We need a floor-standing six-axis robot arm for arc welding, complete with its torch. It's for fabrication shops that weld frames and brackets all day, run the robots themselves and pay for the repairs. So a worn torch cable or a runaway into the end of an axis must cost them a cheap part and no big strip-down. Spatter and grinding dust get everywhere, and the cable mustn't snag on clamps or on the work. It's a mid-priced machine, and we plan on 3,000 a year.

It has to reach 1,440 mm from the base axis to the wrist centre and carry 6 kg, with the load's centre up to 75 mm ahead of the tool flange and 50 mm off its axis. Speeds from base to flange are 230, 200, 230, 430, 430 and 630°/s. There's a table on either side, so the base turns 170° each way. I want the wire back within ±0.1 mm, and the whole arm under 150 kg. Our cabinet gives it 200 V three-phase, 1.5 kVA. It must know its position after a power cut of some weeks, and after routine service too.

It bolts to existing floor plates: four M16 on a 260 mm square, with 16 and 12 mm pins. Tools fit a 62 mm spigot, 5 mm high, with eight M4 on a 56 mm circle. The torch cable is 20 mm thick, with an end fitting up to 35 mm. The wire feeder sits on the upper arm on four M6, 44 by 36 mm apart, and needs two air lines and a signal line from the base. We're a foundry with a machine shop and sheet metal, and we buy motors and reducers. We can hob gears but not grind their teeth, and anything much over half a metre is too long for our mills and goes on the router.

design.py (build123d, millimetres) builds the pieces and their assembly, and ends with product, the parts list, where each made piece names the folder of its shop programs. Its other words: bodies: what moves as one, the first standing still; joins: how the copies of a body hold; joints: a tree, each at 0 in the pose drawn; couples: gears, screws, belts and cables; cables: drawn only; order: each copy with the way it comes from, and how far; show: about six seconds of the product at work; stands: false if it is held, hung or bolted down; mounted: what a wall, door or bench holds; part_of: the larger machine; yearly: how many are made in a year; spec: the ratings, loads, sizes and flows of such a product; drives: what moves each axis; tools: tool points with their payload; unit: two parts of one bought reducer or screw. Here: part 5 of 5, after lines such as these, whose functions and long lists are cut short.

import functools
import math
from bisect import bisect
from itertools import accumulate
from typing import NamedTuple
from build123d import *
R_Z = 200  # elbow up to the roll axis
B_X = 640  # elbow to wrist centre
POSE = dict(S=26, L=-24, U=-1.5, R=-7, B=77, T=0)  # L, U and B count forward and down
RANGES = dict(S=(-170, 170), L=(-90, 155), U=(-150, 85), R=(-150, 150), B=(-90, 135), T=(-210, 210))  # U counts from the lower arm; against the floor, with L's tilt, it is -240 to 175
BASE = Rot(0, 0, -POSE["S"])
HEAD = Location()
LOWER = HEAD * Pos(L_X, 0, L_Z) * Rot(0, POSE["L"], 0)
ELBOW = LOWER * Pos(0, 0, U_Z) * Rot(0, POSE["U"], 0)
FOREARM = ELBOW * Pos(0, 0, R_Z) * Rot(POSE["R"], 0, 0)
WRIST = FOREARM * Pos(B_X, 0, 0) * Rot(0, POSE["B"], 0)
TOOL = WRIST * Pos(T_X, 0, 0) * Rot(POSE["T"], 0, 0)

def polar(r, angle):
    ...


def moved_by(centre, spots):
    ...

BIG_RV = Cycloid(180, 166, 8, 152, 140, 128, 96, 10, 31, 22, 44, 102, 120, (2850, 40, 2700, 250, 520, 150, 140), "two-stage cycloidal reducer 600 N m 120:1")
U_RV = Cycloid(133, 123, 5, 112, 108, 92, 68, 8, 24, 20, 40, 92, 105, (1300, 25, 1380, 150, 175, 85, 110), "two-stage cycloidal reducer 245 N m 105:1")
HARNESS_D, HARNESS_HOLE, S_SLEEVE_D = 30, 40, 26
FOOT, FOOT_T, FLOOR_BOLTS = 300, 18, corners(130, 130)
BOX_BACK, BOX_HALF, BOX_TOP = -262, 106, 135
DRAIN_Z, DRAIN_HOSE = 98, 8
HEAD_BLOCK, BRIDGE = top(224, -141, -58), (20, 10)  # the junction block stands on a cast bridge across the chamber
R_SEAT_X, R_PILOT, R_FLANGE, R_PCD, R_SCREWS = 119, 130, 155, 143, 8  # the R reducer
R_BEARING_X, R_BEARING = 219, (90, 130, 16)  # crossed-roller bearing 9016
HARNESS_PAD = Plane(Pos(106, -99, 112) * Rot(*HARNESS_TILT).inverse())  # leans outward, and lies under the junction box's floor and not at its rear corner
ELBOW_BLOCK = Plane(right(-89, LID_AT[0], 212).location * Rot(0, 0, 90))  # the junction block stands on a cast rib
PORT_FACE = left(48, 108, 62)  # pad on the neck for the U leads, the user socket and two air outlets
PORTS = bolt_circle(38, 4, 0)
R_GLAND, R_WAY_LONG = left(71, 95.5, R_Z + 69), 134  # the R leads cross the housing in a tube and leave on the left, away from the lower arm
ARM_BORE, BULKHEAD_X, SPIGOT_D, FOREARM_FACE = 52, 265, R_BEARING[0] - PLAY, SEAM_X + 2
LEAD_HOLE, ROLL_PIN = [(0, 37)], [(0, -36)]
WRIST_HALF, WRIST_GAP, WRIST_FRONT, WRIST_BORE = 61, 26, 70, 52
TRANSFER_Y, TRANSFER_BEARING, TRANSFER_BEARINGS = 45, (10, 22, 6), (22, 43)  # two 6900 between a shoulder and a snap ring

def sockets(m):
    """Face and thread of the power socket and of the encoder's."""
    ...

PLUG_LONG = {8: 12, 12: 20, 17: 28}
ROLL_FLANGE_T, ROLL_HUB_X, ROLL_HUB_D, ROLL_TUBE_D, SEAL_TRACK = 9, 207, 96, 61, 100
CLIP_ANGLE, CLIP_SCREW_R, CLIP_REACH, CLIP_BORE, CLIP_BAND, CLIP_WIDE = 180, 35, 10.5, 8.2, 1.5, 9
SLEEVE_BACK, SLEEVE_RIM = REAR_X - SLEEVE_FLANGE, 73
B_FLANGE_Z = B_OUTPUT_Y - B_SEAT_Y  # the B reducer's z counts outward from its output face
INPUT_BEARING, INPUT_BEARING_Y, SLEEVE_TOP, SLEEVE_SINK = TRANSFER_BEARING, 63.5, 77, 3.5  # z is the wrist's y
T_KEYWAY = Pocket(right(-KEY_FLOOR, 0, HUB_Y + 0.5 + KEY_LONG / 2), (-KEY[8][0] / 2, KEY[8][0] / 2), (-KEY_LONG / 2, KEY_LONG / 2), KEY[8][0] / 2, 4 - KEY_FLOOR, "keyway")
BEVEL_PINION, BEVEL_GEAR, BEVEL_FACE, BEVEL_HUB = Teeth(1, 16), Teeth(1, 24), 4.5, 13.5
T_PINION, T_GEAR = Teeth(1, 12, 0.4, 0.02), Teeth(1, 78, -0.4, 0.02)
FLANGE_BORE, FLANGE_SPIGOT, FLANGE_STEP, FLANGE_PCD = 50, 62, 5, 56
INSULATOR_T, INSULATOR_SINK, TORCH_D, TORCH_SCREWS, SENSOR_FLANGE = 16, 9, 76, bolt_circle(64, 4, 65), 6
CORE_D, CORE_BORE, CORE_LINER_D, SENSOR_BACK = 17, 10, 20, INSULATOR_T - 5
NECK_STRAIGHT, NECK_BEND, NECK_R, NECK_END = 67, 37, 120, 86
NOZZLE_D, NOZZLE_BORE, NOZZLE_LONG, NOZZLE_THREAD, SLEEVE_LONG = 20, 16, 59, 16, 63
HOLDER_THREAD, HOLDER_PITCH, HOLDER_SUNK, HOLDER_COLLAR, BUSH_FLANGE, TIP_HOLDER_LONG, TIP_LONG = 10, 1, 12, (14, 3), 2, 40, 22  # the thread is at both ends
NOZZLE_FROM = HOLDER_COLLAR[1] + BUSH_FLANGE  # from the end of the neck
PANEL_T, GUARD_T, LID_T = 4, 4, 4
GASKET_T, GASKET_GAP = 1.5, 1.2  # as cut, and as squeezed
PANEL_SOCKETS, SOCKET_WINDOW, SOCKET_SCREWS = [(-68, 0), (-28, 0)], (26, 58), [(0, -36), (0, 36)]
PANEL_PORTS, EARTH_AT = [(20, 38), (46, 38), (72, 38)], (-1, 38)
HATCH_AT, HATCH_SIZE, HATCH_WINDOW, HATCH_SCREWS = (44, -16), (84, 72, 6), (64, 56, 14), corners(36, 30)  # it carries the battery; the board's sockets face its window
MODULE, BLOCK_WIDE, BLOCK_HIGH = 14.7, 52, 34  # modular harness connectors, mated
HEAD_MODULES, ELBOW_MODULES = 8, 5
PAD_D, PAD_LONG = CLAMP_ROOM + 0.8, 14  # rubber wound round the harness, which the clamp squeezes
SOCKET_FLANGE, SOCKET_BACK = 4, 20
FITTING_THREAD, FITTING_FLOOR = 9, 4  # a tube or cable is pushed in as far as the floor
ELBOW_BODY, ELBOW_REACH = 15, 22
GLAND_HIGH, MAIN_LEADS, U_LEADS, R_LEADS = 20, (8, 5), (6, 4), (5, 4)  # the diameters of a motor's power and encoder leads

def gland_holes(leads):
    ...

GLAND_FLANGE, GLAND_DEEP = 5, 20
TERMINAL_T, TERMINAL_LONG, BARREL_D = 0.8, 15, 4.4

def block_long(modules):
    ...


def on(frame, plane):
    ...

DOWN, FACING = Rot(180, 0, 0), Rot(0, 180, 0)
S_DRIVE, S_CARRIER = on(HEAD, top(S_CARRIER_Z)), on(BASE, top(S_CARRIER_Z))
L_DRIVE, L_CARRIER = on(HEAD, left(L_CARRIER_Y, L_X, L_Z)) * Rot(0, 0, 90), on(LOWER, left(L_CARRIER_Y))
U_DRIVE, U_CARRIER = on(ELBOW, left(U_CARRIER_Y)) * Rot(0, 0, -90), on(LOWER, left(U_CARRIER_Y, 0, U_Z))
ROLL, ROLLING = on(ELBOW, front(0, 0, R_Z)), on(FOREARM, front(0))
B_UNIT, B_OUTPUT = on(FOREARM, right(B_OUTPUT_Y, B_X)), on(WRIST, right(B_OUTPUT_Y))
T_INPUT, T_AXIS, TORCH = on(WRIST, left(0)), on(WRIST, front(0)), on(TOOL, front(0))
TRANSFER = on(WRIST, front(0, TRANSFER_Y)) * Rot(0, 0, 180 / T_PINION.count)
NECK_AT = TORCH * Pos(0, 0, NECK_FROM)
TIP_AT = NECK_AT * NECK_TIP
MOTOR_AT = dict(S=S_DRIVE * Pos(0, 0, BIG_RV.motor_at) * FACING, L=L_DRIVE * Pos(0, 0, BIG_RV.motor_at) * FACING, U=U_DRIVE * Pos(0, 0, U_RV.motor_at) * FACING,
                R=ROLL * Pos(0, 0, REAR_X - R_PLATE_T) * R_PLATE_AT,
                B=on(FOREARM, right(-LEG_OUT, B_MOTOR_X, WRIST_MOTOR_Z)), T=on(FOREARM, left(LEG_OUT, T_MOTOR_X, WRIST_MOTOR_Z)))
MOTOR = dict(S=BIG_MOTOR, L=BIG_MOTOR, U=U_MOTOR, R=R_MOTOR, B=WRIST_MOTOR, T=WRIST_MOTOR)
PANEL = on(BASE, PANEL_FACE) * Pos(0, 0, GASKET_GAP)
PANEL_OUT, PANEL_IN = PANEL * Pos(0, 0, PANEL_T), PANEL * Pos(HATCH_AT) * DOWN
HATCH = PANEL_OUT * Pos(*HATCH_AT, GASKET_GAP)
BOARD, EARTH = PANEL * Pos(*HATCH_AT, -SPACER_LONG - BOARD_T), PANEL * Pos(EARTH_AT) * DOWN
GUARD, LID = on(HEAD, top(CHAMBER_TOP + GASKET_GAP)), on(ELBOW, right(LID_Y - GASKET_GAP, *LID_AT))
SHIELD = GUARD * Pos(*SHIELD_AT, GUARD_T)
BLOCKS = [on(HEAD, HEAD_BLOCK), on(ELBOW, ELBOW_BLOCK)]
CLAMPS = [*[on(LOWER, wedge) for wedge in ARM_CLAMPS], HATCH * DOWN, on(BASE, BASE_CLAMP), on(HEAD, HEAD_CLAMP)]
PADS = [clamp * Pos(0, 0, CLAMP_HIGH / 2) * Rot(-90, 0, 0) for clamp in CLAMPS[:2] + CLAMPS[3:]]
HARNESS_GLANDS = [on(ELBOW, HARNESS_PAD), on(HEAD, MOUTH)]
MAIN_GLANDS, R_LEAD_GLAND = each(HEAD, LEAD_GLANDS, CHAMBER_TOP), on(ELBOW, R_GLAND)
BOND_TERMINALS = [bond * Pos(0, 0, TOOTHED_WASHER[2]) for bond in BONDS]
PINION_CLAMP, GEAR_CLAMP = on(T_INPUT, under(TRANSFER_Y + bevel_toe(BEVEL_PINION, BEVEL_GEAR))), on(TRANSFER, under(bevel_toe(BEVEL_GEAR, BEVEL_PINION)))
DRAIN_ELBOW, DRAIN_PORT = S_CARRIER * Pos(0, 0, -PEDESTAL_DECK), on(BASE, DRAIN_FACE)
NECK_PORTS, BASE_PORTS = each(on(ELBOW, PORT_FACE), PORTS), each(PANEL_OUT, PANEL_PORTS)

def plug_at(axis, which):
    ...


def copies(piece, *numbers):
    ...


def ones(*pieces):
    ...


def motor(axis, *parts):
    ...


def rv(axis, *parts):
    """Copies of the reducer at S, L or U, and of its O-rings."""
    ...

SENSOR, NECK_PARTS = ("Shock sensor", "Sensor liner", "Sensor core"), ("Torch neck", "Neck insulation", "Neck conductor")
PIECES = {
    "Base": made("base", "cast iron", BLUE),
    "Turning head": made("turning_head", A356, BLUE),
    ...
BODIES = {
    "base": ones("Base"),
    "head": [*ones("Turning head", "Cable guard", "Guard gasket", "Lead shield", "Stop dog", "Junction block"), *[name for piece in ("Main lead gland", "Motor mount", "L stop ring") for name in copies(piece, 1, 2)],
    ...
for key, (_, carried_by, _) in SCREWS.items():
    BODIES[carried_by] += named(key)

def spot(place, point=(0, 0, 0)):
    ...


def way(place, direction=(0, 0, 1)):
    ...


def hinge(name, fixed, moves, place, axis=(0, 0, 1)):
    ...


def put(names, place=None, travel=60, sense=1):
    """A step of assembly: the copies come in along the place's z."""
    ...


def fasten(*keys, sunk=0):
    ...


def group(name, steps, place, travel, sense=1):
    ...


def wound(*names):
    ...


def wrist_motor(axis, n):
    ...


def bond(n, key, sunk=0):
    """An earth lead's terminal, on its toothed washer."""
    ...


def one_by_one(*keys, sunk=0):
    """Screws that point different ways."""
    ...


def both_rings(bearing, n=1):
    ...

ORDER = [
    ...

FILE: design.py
    put("End cap-1", T_INPUT, 70),
    *group("transfer shaft", [put("Transfer shaft-1"), put(both_rings("Transfer bearing", 2), TRANSFER, 55, -1), put("Bearing spacer-1", TRANSFER, 50, -1), put(both_rings("Transfer bearing", 1), TRANSFER, 30, -1)], TRANSFER, 80),
    put("Snap ring-1", TRANSFER, 30), *[{"put": [name], "path": [way(WRIST, (-15, 0, 0)), way(WRIST, (0, 60, 0))]} for name in ones("Gear shim", "Bevel gear", "Gear washer")],
    *fasten("bevel gear", sunk=40), *fasten("T plug"),
    *group("pivot sleeve", [put("T input shaft-1"), put(both_rings("Input bearing", 2), T_INPUT, 30, -1), put(both_rings("Input bearing", 1), T_INPUT, 30, -1),
                            put("Pinion shim-1", T_INPUT, 20, -1), put("Bevel pinion-1", T_INPUT, 20, -1), put("Pinion washer-1", PINION_CLAMP, 10), *fasten("bevel pinion"),
                            put("Pivot sleeve-1", T_INPUT, 45), put(both_rings("Pivot bearing"), T_INPUT, 30, -1), put("T input seal-1", T_INPUT, 25)], T_INPUT, 40),
    *fasten("pivot sleeve"), put("Key-1", on(T_INPUT, T_KEYWAY.floor), 10), put("T pulley-1", T_INPUT, 25), *fasten("T pulley"),
    put("T rear seal-1", T_AXIS, 40), put(copies("Dowel", 1, 2), T_AXIS, 15),
    *group("flange", [put("Tool flange-1"), put(both_rings("T bearing"), T_AXIS, 20, -1), put("Cable bush-1", T_AXIS, 20, -1), put("T gear-1", T_AXIS, 40, -1), *fasten("T gear")], T_AXIS, 40),
    put("Wrist cap-1", T_AXIS, 45), *fasten("T mesh", "wrist cap"), put("T seal-1", T_AXIS, 30), *fasten("T filler", "T drain"),
    put("Pulley 36-2", B_UNIT, 25), *fasten("B pulley"),
    *wrist_motor("B", 1), *wrist_motor("T", 2),
    *wound("B belt-1", "T belt-1"),  # endless belts: laid round the motor's pulley, then slid onto the other, which has no outer flange, while the motors are slid forward
    put("Right cover-1", B_UNIT, 40), *fasten("right cover"), put("Left cover-1", T_INPUT, 40), *fasten("left cover"),  # the covers, the wrist cap and the pivot sleeve lie on liquid gasket, which isn't drawn
    *wound(*copies("Harness pad", 1, 2), *copies("S harness pad", 1, 2)), *bond(2, "arm earth", 55), *[put(f"Harness clamp-{n}", CLAMPS[n - 1], 90) for n in (1, 2)], *one_by_one("clamps", sunk=45),
    put("Harness clamp-4", CLAMPS[3], 190), *fasten("base clamp", sunk=160), put("Harness clamp-5", CLAMPS[4], 110), *fasten("head clamp", sunk=85),
    *[put(f"Harness gland-{n}", place, 25) for n, place in enumerate(HARNESS_GLANDS, 1)], *fasten("elbow gland", "head gland"),
    # Both blocks stay on their castings, and are plugged with the covers off.
    put("Elbow junction block-1", BLOCKS[1], 50), *fasten("elbow block", sunk=25), put("Junction block-1", BLOCKS[0], 50), *fasten("head block", sunk=25),
    put("Lid gasket-1", LID, 20), *group("junction lid", [put("Junction lid-1"), *bond(3, "lid earth")], LID, 50), *fasten("lid"),
    put("Guard gasket-1", GUARD, 20), *group("cable guard", [put("Cable guard-1"), *bond(1, "guard earth")], GUARD, 45), *fasten("guard"),
    put("Lead shield-1", SHIELD, 20), put(copies("Toothed washer", 4, 5), SHIELD, 10), *fasten("shield"),
    put("Panel gasket-1", PANEL, 20),
    *group("panel", [put("Connector panel-1"), put(copies("Panel socket", 1, 2), PANEL, 35), *fasten("sockets"), put(["User socket-1", *copies("Air port", 1, 2)], PANEL, 20),
                     put("Ring terminal-1", EARTH, 10), *fasten("earth"), put("Washer M5-1", PANEL, 15), put("Earth nut-1", PANEL, 15),
                     put(copies("Board spacer", 1, 2, 3, 4), PANEL_IN, 15), put("Backup board-1", PANEL_IN, 15), *fasten("board")], PANEL, 70),
    *fasten("panel"), put("Hatch gasket-1", HATCH, 20),
    *group("battery hatch", [put("Battery hatch-1"), put("Battery pack-1", CLAMPS[2], 20), put("Harness clamp-3", CLAMPS[2], 45), put(copies("Washer M4", 10, 11), CLAMPS[2], 15), *fasten("battery")], HATCH, 50),
    put(copies("Toothed washer", 6, 7, 8, 9), HATCH, 10), *fasten("hatch"),
    put("Dowel-3", TORCH, 15), put("Torch insulator-1", TORCH, 20), *fasten("insulator"), put("Dowel-4", TORCH, 15), put(ones(*SENSOR), TORCH, 20), *fasten("torch", sunk=125),
    put(ones(*NECK_PARTS), TORCH, 60), *fasten("neck"),
    *[put(name, TIP_AT, 90) for name in ones("Nozzle sleeve", "Tip holder", "Nozzle bush", "Contact tip", "Gas nozzle")],
    *[{"put": [f"{piece}-{n}"], "path": [way(BASE, (0, 0, 30)), way(BASE, (u, v, 0))]} for n, (u, v) in enumerate(FLOOR_BOLTS, 1) for piece in ("Washer M16", "Floor bolt")],  # in the cell
]

FRAMES = {"base": BASE, "head": HEAD, "lower arm": LOWER, "elbow": ELBOW, "forearm": FOREARM, "wrist": WRIST, "flange": TOOL}


def along(link, *points):
    """Points of a cable in a link's own frame; a point may bring its direction."""
    return [(link, Vector(spot(FRAMES[link], p[:3])), Vector(way(FRAMES[link], p[3])) if len(p) > 3 else None) for p in points]

def into(link, place, height):
    """A cable's end in a plug or socket, which it enters against the place's z."""
    return [(link, Vector(spot(place, (0, 0, height))), -Vector(way(place)))]


def into_plug(link, axis, which):
    return into(link, plug_at(axis, which), PLUG_LONG[sockets(MOTOR[axis])[which][1]])


def through(link, place, z0, z1, at=(0, 0)):
    """A straight run along the place's z, through a pad, gland or tube."""
    return [(link, Vector(spot(place, (*at, z))), Vector(way(place, (0, 0, math.copysign(1, z1 - z0))))) for z in (z0, z1)]


def into_terminal(link, place):
    return [(link, Vector(spot(place, (-TERMINAL_LONG, 0, BARREL_D / 2))), Vector(way(place, AHEAD)))]


def cable(d, *legs, finish="black rubber"):
    points = [point for leg in legs for point in leg]
    course = []
    for k, (link, p, heading) in enumerate(points):
        heading = heading or sum(((b[1] - a[1]).normalized() for a, b in zip(points[max(k - 1, 0):k + 1], points[max(k - 1, 0) + 1:k + 2])), Vector())
        course.append([link, [round(v, 2) for v in p], [round(v, 4) for v in heading.normalized()]])
    return {"d": d, "finish": finish, "through": course}


AHEAD, BACK, TO_LEFT, TO_RIGHT, UP = (1, 0, 0), (-1, 0, 0), (0, 1, 0), (0, -1, 0), (0, 0, 1)
SOCKET_X, PORT_X, PORT_Z = BOX_BACK - GASKET_GAP - PANEL_T + SOCKET_BACK, BOX_BACK - GASKET_GAP - PANEL_T - FITTING_FLOOR, BOX_TOP / 2 - PANEL_PORTS[0][1]


DOWNWARD = (0, 0, -1)
S_FOLD_R, S_FOLD_LOW, S_FOLD_HIGH, S_FOLD_AT = 116, 28, 204, 45  # the fold's angle at S = 0; it moves half as far as the head
BLOCK_UNDER, BLOCK_END, BLOCK_MIDDLE = HEAD_BLOCK.origin.Z, HEAD_BLOCK.origin.Y + block_long(HEAD_MODULES) / 2, HEAD_BLOCK.origin.Z + BLOCK_HIGH / 2
SERVICE_R, SERVICE_LOW, SERVICE_AT = 44, 23, 232  # the service loops roll in the quarter of the trough that the fold never reaches, and let the panel come out by 200
EARTH_WIRE = "#b5c400 plastic"


def in_pad(link, n, heading, x=0, y=0, z=0):
    """A point beside the middle of a clamped pad, in the link's own frame."""
    return [(link, Vector(spot(PADS[n])) + Vector(way(FRAMES[link], (x, y, z))), Vector(way(FRAMES[link], heading)))]


def s_fold():
    """From the clamp on the pedestal round it, up through the fold that takes the S axis's turn, and back to the clamp in the head's chamber."""
    r, half, start = S_FOLD_R, (S_FOLD_HIGH - S_FOLD_LOW) / 2, S_FOLD_AT + POSE["S"] / 2

    def round_at(angle, z, turn):
        return (*polar(r, angle), z, (*polar(math.cos(math.radians(turn)), angle - 90), math.sin(math.radians(turn))))

    fold = [round_at(start - math.degrees(half / r) * math.sin(math.radians(a)), S_FOLD_LOW + half - half * math.cos(math.radians(a)), a) for a in range(0, 181, 30)]
    return (in_pad("base", 2, TO_LEFT, y=-PAD_LONG) + in_pad("base", 2, TO_LEFT, y=PAD_LONG / 2) + along("base", round_at(135, 40, -10), round_at(85, S_FOLD_LOW, 0), *fold)
            + along("head", round_at(65, S_FOLD_HIGH, 180), round_at(95, S_FOLD_HIGH, 180), (-124, 98, 192, (-1, -0.6, -0.12))) + in_pad("head", 3, TO_RIGHT, y=PAD_LONG / 2) + in_pad("head", 3, TO_RIGHT, y=-PAD_LONG))


def service_loop(r):
    """Along the trough at this radius, down, and back toward the clamp."""
    def round_at(turn):
        angle = SERVICE_AT + math.degrees(SERVICE_R / r) * math.sin(math.radians(turn))
        return (*polar(r, angle), SERVICE_LOW + SERVICE_R * (1 + math.cos(math.radians(turn))), (*polar(math.cos(math.radians(turn)), angle + 90), -math.sin(math.radians(turn))))

    return [round_at(turn) for turn in range(0, 181, 30)]


def s_line(d, start, way_there, r, x, z, way_up, plug, finish="black rubber"):
    """One of the lines in the S sleeve: from the panel through its service loop to the sleeve's lower end, and from its upper end to the junction block. x, z: its place in the sleeve."""
    return [cable(d, along("base", (*start, AHEAD), *way_there, *service_loop(r)), in_pad("base", 2, TO_LEFT, x, -PAD_LONG, z), finish=finish),
            cable(d, in_pad("head", 3, TO_RIGHT, -x, -PAD_LONG, z), along("head", *way_up, (*plug, BLOCK_UNDER, UP)), finish=finish)]


def through_gland(link, place, leads, which, inside=FITTING_THREAD):
    return through(link, place, -inside, GLAND_HIGH, gland_holes(leads)[which])


def head_lead(axis, which, x, inside, *outside):
    return cable(MAIN_LEADS[which], along("head", (x, BLOCK_END, BLOCK_MIDDLE - 6, TO_LEFT), *inside), through_gland("head", MAIN_GLANDS["SL".index(axis)], MAIN_LEADS, which), along("head", *outside), into_plug("head", axis, which))


ELBOW_BLOCK_Y, ELBOW_BLOCK_UNDER = ELBOW_BLOCK.origin.Y - BLOCK_HIGH / 2, ELBOW_BLOCK.origin.Z - BLOCK_WIDE / 2


def to_elbow_block(angle, finish):
    """One of the five lines from the end of the harness's sleeve."""
    u, v = polar(9, angle)
    return cable(6, into("elbow", HARNESS_GLANDS[0] * Pos(u, v), -GLAND_DEEP), along("elbow", (HARNESS_PAD.origin.X + 4 + u, ELBOW_BLOCK_Y + 2 - v, ELBOW_BLOCK_UNDER, (0, -0.3, 1))), finish=finish)


def to_neck(port, shift):
    """From the junction block down the hollow neck to a port."""
    x, z = PORT_FACE.from_local_coords(PORTS[port]).X, PORT_FACE.from_local_coords(PORTS[port]).Z
    return along("elbow", (158 + shift, ELBOW_BLOCK_Y, ELBOW_BLOCK_UNDER, DOWNWARD), (160 + shift, -84, 156, (0, 1, -0.3)), (162 + shift, -44, 141), (163 + shift, -13 + shift, 117), (149 + shift, -6 + shift, 92), (x + 10, 4 + shift / 3, z + 5), (x, 26, z, TO_LEFT),
                 (x, PORT_FACE.origin.Y + FITTING_FLOOR, z, TO_LEFT))


def u_lead(which, y, inside, *outside):
    return cable(U_LEADS[which], along("elbow", (170, y, ELBOW_BLOCK_UNDER, DOWNWARD), *inside), through_gland("elbow", NECK_PORTS[0], U_LEADS, which), along("elbow", *outside), into_plug("elbow", "U", which))


def r_lead(which, y, *outside):
    return cable(R_LEADS[which], along("elbow", (R_GLAND.origin.X + 2, y, ELBOW_BLOCK_UNDER + BLOCK_WIDE, UP)), through_gland("elbow", R_LEAD_GLAND, R_LEADS, which, R_WAY_LONG + 5), along("elbow", *outside), into_plug("elbow", "R", which))


R_FOLD_X, R_FOLD_AT, BUNDLE = (152, 190), 330, 1.65  # the two legs of the fold, its angle at R = 0, and the leads' places in clip and sleeve


def wrist_lead(d, axis, which, r, y, z, *inside):
    """From the block's clamp two arcs round the roll shaft, joined by a fold; then through the clip and the sleeve into the motor box. y, z: its corner of the bundle."""
    def arc(x, angle, radius=r, lift=0, turn=0):
        return (x, *moved_by((0, lift), [polar(radius, angle)])[0], (math.sin(math.radians(turn)), *polar(math.cos(math.radians(turn)), angle + 90)))

    (near, far), y, z, start = R_FOLD_X, y * BUNDLE, z * BUNDLE, R_FOLD_AT + POSE["R"] / 2
    half, clip_x, clip_r, hole = (far - near) / 2, ROLL_HUB_X - CLIP_BORE / 2 - CLIP_BAND + y, CLIP_SCREW_R + CLIP_REACH + z, LEAD_HOLE[0][1] + z
    fold = [arc(near + half - half * math.cos(math.radians(a)), start + math.degrees(half / r) * math.sin(math.radians(a)), r, R_Z, a) for a in range(0, 181, 45)]
    return cable(d, along("elbow", (near, ELBOW_BLOCK.origin.Y, R_Z + 40 - r, TO_LEFT), *[arc(near, a, r, R_Z) for a in (235, 280)], *fold),
                 along("forearm", *[arc(far, a, turn=180) for a in (280, 230)], *[arc(clip_x, CLIP_ANGLE + a, clip_r, turn=180) for a in (5, -5)], arc(clip_x - 10, 145, clip_r - 2, turn=212), arc(clip_x - 16, 113, hole + 3, turn=172),
                       (ROLL_HUB_X - 4, y, hole, AHEAD), (BULKHEAD_X + 10, y, hole, AHEAD), *inside), into_plug("forearm", axis, which))


L_LOOP = [(-109, -140, -116), (-33, -160, -76), (-5, -169, 5), (-33, -155, 88)]  # 435 long from gland to clamp
U_LOOP = [(-27, -160, 556), (32, -170, 601), (89, -138, 659)]  # 330 long from clamp to gland


def over_shoulder():
    """The harness's way from the block under the guard, through the hood's gland and the L loop, to just past the lower clamp."""
    return (along("head", (HEAD_BLOCK.origin.X + BLOCK_WIDE / 2, -104, BLOCK_MIDDLE - 3, (1, -0.2, 0)), (-40, -129, 234, (1, -0.15, 0))) + through("head", HARNESS_GLANDS[1], -GLAND_DEEP, 0)
            + along("lower arm", *L_LOOP) + through("lower arm", PADS[0], PAD_LONG / 2, -PAD_LONG / 2) + along("lower arm", (-86, -111, 202)))


# The torch cable's liner guides the wire on through the neck, to the back of the contact tip.
LINER = [TORCH * Pos(0, 0, SENSOR_BACK), *[NECK_AT * Pos(0, -NECK_R, NECK_STRAIGHT) * Rot(angle, 0, 0) * Pos(0, NECK_R, 0) for angle in (0, NECK_BEND)], TIP_AT * Pos(0, 0, TIP_HOLDER_LONG - 7)]

# The cabinet, which is left out, holds the breaker, the six amplifiers, the brake supply and the two-channel stop circuit; a stop opens its contactors and drops all brakes.
# Rails at the panel: socket 1, three phases of 200 V for each motor (S, L 7.6 A, peak 22; U 3.8 A, peak 11; R 1.3 A; B, T 0.9 A) and 24 V 3 A for the six brakes;
# socket 2, 5 V 1 A and a serial line for each encoder; the battery's 3.6 V 1 mA reaches the encoders through the backup board.
# Earth: from socket 1 to the stud on the panel, which is left bare there and under its screws into the base; each motor's lead has an earth core, and the guard, the lid and the lower arm each have
# an earth wire on a bare spot. The wires of guard and lid are long enough to lay these aside. Hatch and shield are earthed by toothed washers.
# Each motor has a power and brake lead and an encoder lead: S and L from the block under the guard, U, R, B and T from the block behind the elbow's lid.
# The torch cable brings wire, gas and 350 A from the user's feeder, behind the elbow; the shock sensor's 24 V loop goes back with it, and by the two user sockets to the stop circuit.
# Leads are threaded through glands and the roll shaft before their contacts go into the blocks. The loops over L and U stand free between a clamp and a gland, and stay 5 clear of all metal over the whole range.
# Over S the five lines run in one spring guard, which carries the fold's upper leg and is clamped at both ends. Over R the four wrist leads are bonded to a flat band, held by the block's clamp and the clip.
# Over L and U the harness is a loose sleeve round single leads, those over U of 6 at most: its tightest bend there, 48 at the ends of the range, is eight of their diameters.
CABLES = [
    cable(S_SLEEVE_D, s_fold()),
    *s_line(13, (SOCKET_X, PANEL_SOCKETS[0][0], BOX_TOP / 2), [(-174, -62, 90), (-113, -70, 106)], 124, -6, 0, [(-167, -62, 183), (-162, -84, 199)], (-160, -92)),
    *s_line(9, (SOCKET_X, PANEL_SOCKETS[1][0], BOX_TOP / 2), [(-175, -35, 89), (-109, -57, 106)], 112, 4, 6, [(-175, -81, 182)], (-161, -110)),
    *[line for k, ((y, _), (x, z), colour, bend, end) in enumerate(zip(PANEL_PORTS, ((0, -9), (6, -7), (9, -1)), ("blue plastic", "red plastic", "black rubber"),
                                                                      ((-160, -66, 175), (-166, -80, 176), (-176, -82, 174)), ((-142, -100), (-140, -112), (-150, -115))))
      for line in s_line(6, (PORT_X, y, PORT_Z), [(-215, y, PORT_Z, AHEAD), (-158 + 6 * k, y / 2 - 14, 66), (-104 + 3 * k, 7 * k - 42, 106, (1, -0.9, 0.2))], 103 - 7 * k, x, z, [bend], end, colour)],
    cable(DRAIN_HOSE, along("base", (12 - ELBOW_REACH, 0, DRAIN_Z, BACK), (-84, 0, DRAIN_Z, BACK), (-146, 30, DRAIN_Z)), through("base", DRAIN_PORT, -18, FITTING_FLOOR), finish="white plastic"),
    *[cable(1.6, along("base", (-252 + k, HATCH_AT[0] + 19, 99, TO_LEFT), (-249 + k, 80, 99), (-241 + k, 92, 84), (-247 + k, 84, 65), (-259 + k, 72, 74), (-247, 67 + k, 84), (-236, 63 + k, 84), (-226, 61 + k, 83.5, AHEAD)), finish=colour)
      for k, colour in ((0, "red plastic"), (2.5, "black plastic"))],  # 120 long: the hatch comes off with the battery plugged in
    cable(3, along("base", (-224, 23, 84, BACK), (-239, 12, 85), (-234, -19, 86), (SOCKET_X, PANEL_SOCKETS[1][0], 86, BACK))),
    cable(3, along("base", (SOCKET_X, PANEL_SOCKETS[0][0], 46, AHEAD), (-232, -57, 39), (-245, -38, 29)), into_terminal("base", EARTH), finish=EARTH_WIRE),
    cable(3, along("head", (-160, BLOCK_END, BLOCK_MIDDLE, TO_LEFT), (-163, 68, 239), (-180, 87, 236), (-202, 69, 233), (-213, 23, 233), (-196, 18, 246), (-189, 35, 253), (-194, 61, 258)), into_terminal("head", BOND_TERMINALS[0]), finish=EARTH_WIRE),
    cable(3, over_shoulder(), along("lower arm", (-95, -112, 236), (-72, -110, 243)), into_terminal("lower arm", BOND_TERMINALS[1]), finish=EARTH_WIRE),  # in the sleeve as far as the lower clamp
    cable(3, along("elbow", (146, ELBOW_BLOCK_Y - 7, ELBOW_BLOCK_UNDER, DOWNWARD), (156, -114, 168), (174, -111, 148), (163, -96, 134), (133, -95, 161), (114, -107, 160), (115, -119, 155)), into_terminal("elbow", BOND_TERMINALS[2]), finish=EARTH_WIRE),
    head_lead("S", 0, -122, [(-104, 80, 220), (-63, 112, 220)], (-33, 124, 311), (-7, 112, 329)), head_lead("S", 1, -131, [(-113, 69, 230), (-64, 104, 227)], (-35, 115, 348), (-12, 101, 389)),
    head_lead("L", 0, -141, [(-115, 99, 228), (-31, 132, 217)], (-1, 136, 369), (28, 120, 436)), head_lead("L", 1, -150, [(-124, 103, 238), (-76, 132, 234), (-25, 129, 229)], (15, 144, 360), (45, 176, 432)),
    cable(HARNESS_D, over_shoulder(), along("lower arm", (-104, -130, 325, UP), (-79, -111, 448)),
          through("lower arm", PADS[1], -PAD_LONG / 2, PAD_LONG / 2), along("lower arm", *U_LOOP), through("elbow", HARNESS_GLANDS[0], 0, -GLAND_DEEP)),
    *[to_elbow_block(18 + 72 * k, colour) for k, colour in enumerate(("black rubber", "blue plastic", "red plastic", "black rubber", "black rubber"))],
    u_lead(0, -106, [(173, -85, 156), (175, -39, 142), (174, -12, 110), (148, 6, 73)], (132, 96, 44), (118, 96, 8)),
    u_lead(1, -99, [(173, -81, 163), (180, -36, 143), (172, -2, 110), (148, 13, 81)], (124, 112, 60), (112, 146, 38), (96, 150, 6)),
    *[cable(6, to_neck(port, shift), finish=colour) for port, shift, colour in ((1, 6, "black rubber"), (2, -6, "blue plastic"), (3, 0, "red plastic"))],
    r_lead(0, -94, (66, 123, 280), (37, 88, 298), (35, 20, 304)), r_lead(1, -102, (65, 119, 288), (23, 83, 302), (-2, 20, 301)),
    wrist_lead(3.5, "B", 0, 50, 1, 1, (298, 14, 44), (309.5, 52, 54, TO_LEFT), (322, 64.5, 54, AHEAD)), wrist_lead(3, "B", 1, 42, 1, -1, (300, 14, 38), (318, 42, 41), (338, 58, 47, (1, 0, 0.5))),
    wrist_lead(3.5, "T", 0, 38, -1, -1, (296, 4, 35.5), (320, 18, 35.2), (356, 18, 35.2), (375, 0, 38), (376.5, -52, 54, TO_RIGHT), (389, -64.5, 54, AHEAD)),
    wrist_lead(3, "T", 1, 46, -1, 1, (296, 6, 37), (320, 24, 35.2), (358, 24, 35.2), (380, 2, 37), (384, -38, 40), (405, -58, 47, (1, 0, 0.5))),
    cable(20, along("elbow", (SLEEVE_BACK, 0, R_Z, AHEAD)), along("forearm", (BULKHEAD_X, 0, 0, AHEAD), (B_X - 85, 0, 0, AHEAD)), along("wrist", (17, 0, -22), (85, 0, 0, AHEAD)), into("flange", TORCH * DOWN, -SENSOR_BACK)),
    cable(4, [("flange", Vector(spot(place)), Vector(way(place))) for place in LINER], finish="steel"),
]

WELD = [(-33, 37, 32, 37, -8, -110), (-19, 55, 4, 32, -31, -55), (0, 48, 14, 7, -44, 0), (19, 55, 4, -18, -31, 55), (33, 37, 32, -23, -8, 110)]

product = {
    "name": "Six-axis hollow-wrist arc welding robot",
    "yearly": 3000,
    "pieces": PIECES,
    "bodies": BODIES,
    "joins": [
        *[[ring, seat, "press"] for ring, seat in (
            ("R bearing inner-1", "Roll shaft-1"), ("R seal-1", "Clamp ring-1"), ("Roll dowel-1", "Roll shaft-1"), ("Pivot bearing inner-1", "Pivot sleeve-1"),
            ("End cap-1", "Wrist housing-1"), ("T rear seal-1", "Wrist housing-1"), ("T seal-1", "Wrist cap-1"), ("T bearing inner-1", "Tool flange-1"), ("Dowel-1", "Wrist housing-1"), ("Dowel-2", "Wrist housing-1"),
            ("Dowel-3", "Tool flange-1"), ("Dowel-4", "Torch insulator-1"), ("Lead sleeve-1", "Roll shaft-1"), ("Lead tube-1", "Elbow housing-1"), ("V-ring-1", "Base-1"),
            ("T input seal-1", "Pivot sleeve-1"), ("Bevel pinion-1", "T input shaft-1"), ("Bevel gear-1", "Transfer shaft-1"), ("T gear-1", "Tool flange-1"),
            *zip(copies("Carrier dowel", 1, 2, 3), (rv(axis, "Carrier")[0] for axis in "SLU")))],
        *[[f"{ring}-{n}", seat, "press"] for n in (1, 2) for ring, seat in (
            ("Input bearing inner", "T input shaft-1"), ("Input bearing outer", "Pivot sleeve-1"), ("Transfer bearing inner", "Transfer shaft-1"), ("Transfer bearing outer", "Wrist housing-1"),
            ("Window plug", "Rear cover-1"))],
        ["Snap ring-1", "Wrist housing-1", "snap"],
    ],
    # The ranges are the controller's; 1 to 2 degrees beyond those of S, L and U, the dog meets the block's tongue, or a horn its ring.
    "joints": [
        hinge("S", "base", "head", S_DRIVE), hinge("L", "head", "lower arm", L_DRIVE), hinge("U", "lower arm", "elbow", U_DRIVE),
        hinge("R", "elbow", "forearm", ROLL * Pos(0, 0, R_BEARING_X)), hinge("B", "forearm", "wrist", T_INPUT), hinge("T", "wrist", "flange", T_AXIS * Pos(0, 0, WRIST_FRONT)),
        *[hinge(f"{axis} rotor", link, f"{axis} rotor", MOTOR_AT[axis]) for axis, link in zip("SLURBT", ("head", "head", "elbow", "elbow", "forearm", "forearm"))],
        hinge("R input", "elbow", "R input", ROLL * Pos(0, 0, R_SEAT_X)), hinge("B input", "forearm", "B input", B_UNIT * Pos(0, 0, B_FLANGE_Z)),
        hinge("T input", "wrist", "T input", T_INPUT * Pos(0, 0, INPUT_BEARING_Y)), hinge("T transfer", "wrist", "T transfer", TRANSFER * Pos(0, 0, sum(TRANSFER_BEARINGS) / 2)),
    ],
    "couples": [
        *[{"follows": f"{axis} rotor", "drive": axis, "ratio": ratio, "between": rv(axis, "Input gear") + rv(axis, "Crankshaft")[:1], "unit": True} for axis, ratio in (("S", -BIG_RV.ratio), ("L", BIG_RV.ratio), ("U", -U_RV.ratio))],
        {"follows": "R input", "drive": "R", "ratio": -30, "between": ones("R wave generator", "R flexspline"), "unit": True},
        {"follows": "R rotor", "drive": "R input", "between": ones("Pulley 36", "R pulley"), "belt": "R belt-1"},
        {"follows": "B input", "drive": "B", "ratio": 50, "between": ones("B wave generator", "B flexspline"), "unit": True},
        {"follows": "B rotor", "drive": "B input", "between": copies("Pulley 22", 1) + copies("Pulley 36", 2), "belt": "B belt-1"},
        {"follows": "T transfer", "drive": "T", "ratio": -T_GEAR.count / T_PINION.count, "between": ones("Transfer shaft", "T gear")},
        {"follows": "T input", "drive": "T transfer", "ratio": -BEVEL_GEAR.count / BEVEL_PINION.count, "between": ones("Bevel pinion", "Bevel gear")},
        {"follows": "T rotor", "drive": "T input", "between": ["Pulley 22-2", "T pulley-1"], "belt": "T belt-1"},
    ],
    # Motor torque x ratio x 0.8 (cycloidal, gears) or 0.68 (strain wave), and no more than the reducer or the belt bears.
    "drives": [{"joint": axis, "by": motor(axis, "stator", "rotor"), "rated": rated, "peak": peak, "speed": speed, "brake": True, **({"with": "B"} if axis == "T" else {})}
               for axis, rated, peak, speed in (("S", 540, 1500, 230), ("L", 540, 1500, 200), ("U", 215, 610, 230), ("R", 26, 75, 430), ("B", 16, 34, 430), ("T", 10, 22, 630))],
    "tools": [{"on": "Tool flange-1", "at": spot(TOOL), "payload_kg": 6}],
    "cables": CABLES,
    "order": ORDER,
    "show": [
        {"move": dict(zip(RANGES, WELD[0])), "seconds": 1.2},
        *[{"move": dict(zip(RANGES, corner)), "seconds": 0.9, "steady": True} for corner in WELD[1:]],
        {"move": dict.fromkeys(RANGES, 0), "seconds": 1.2},
    ],
    "stands": False,
    "mounted": ["Base-1", *copies("Floor bolt", 1, 2, 3, 4)],
    "part_of": "welding cell",
    "spec": {
        "grams": 132000,
        "mates": [["Tool flange-1", f"PCD {FLANGE_PCD}"], ["Base-1", "holes 260"]],
        "volts": 200,
        "watts": 1500,
        "flows": [{"of": "argon", "bar": 0.3, "in": spot(TORCH, (0, 3.5, INSULATOR_T)), "out": spot(TIP_AT, (0, 6, NOZZLE_FROM + NOZZLE_LONG - 4)), "bore": 2.5}],
    },
}
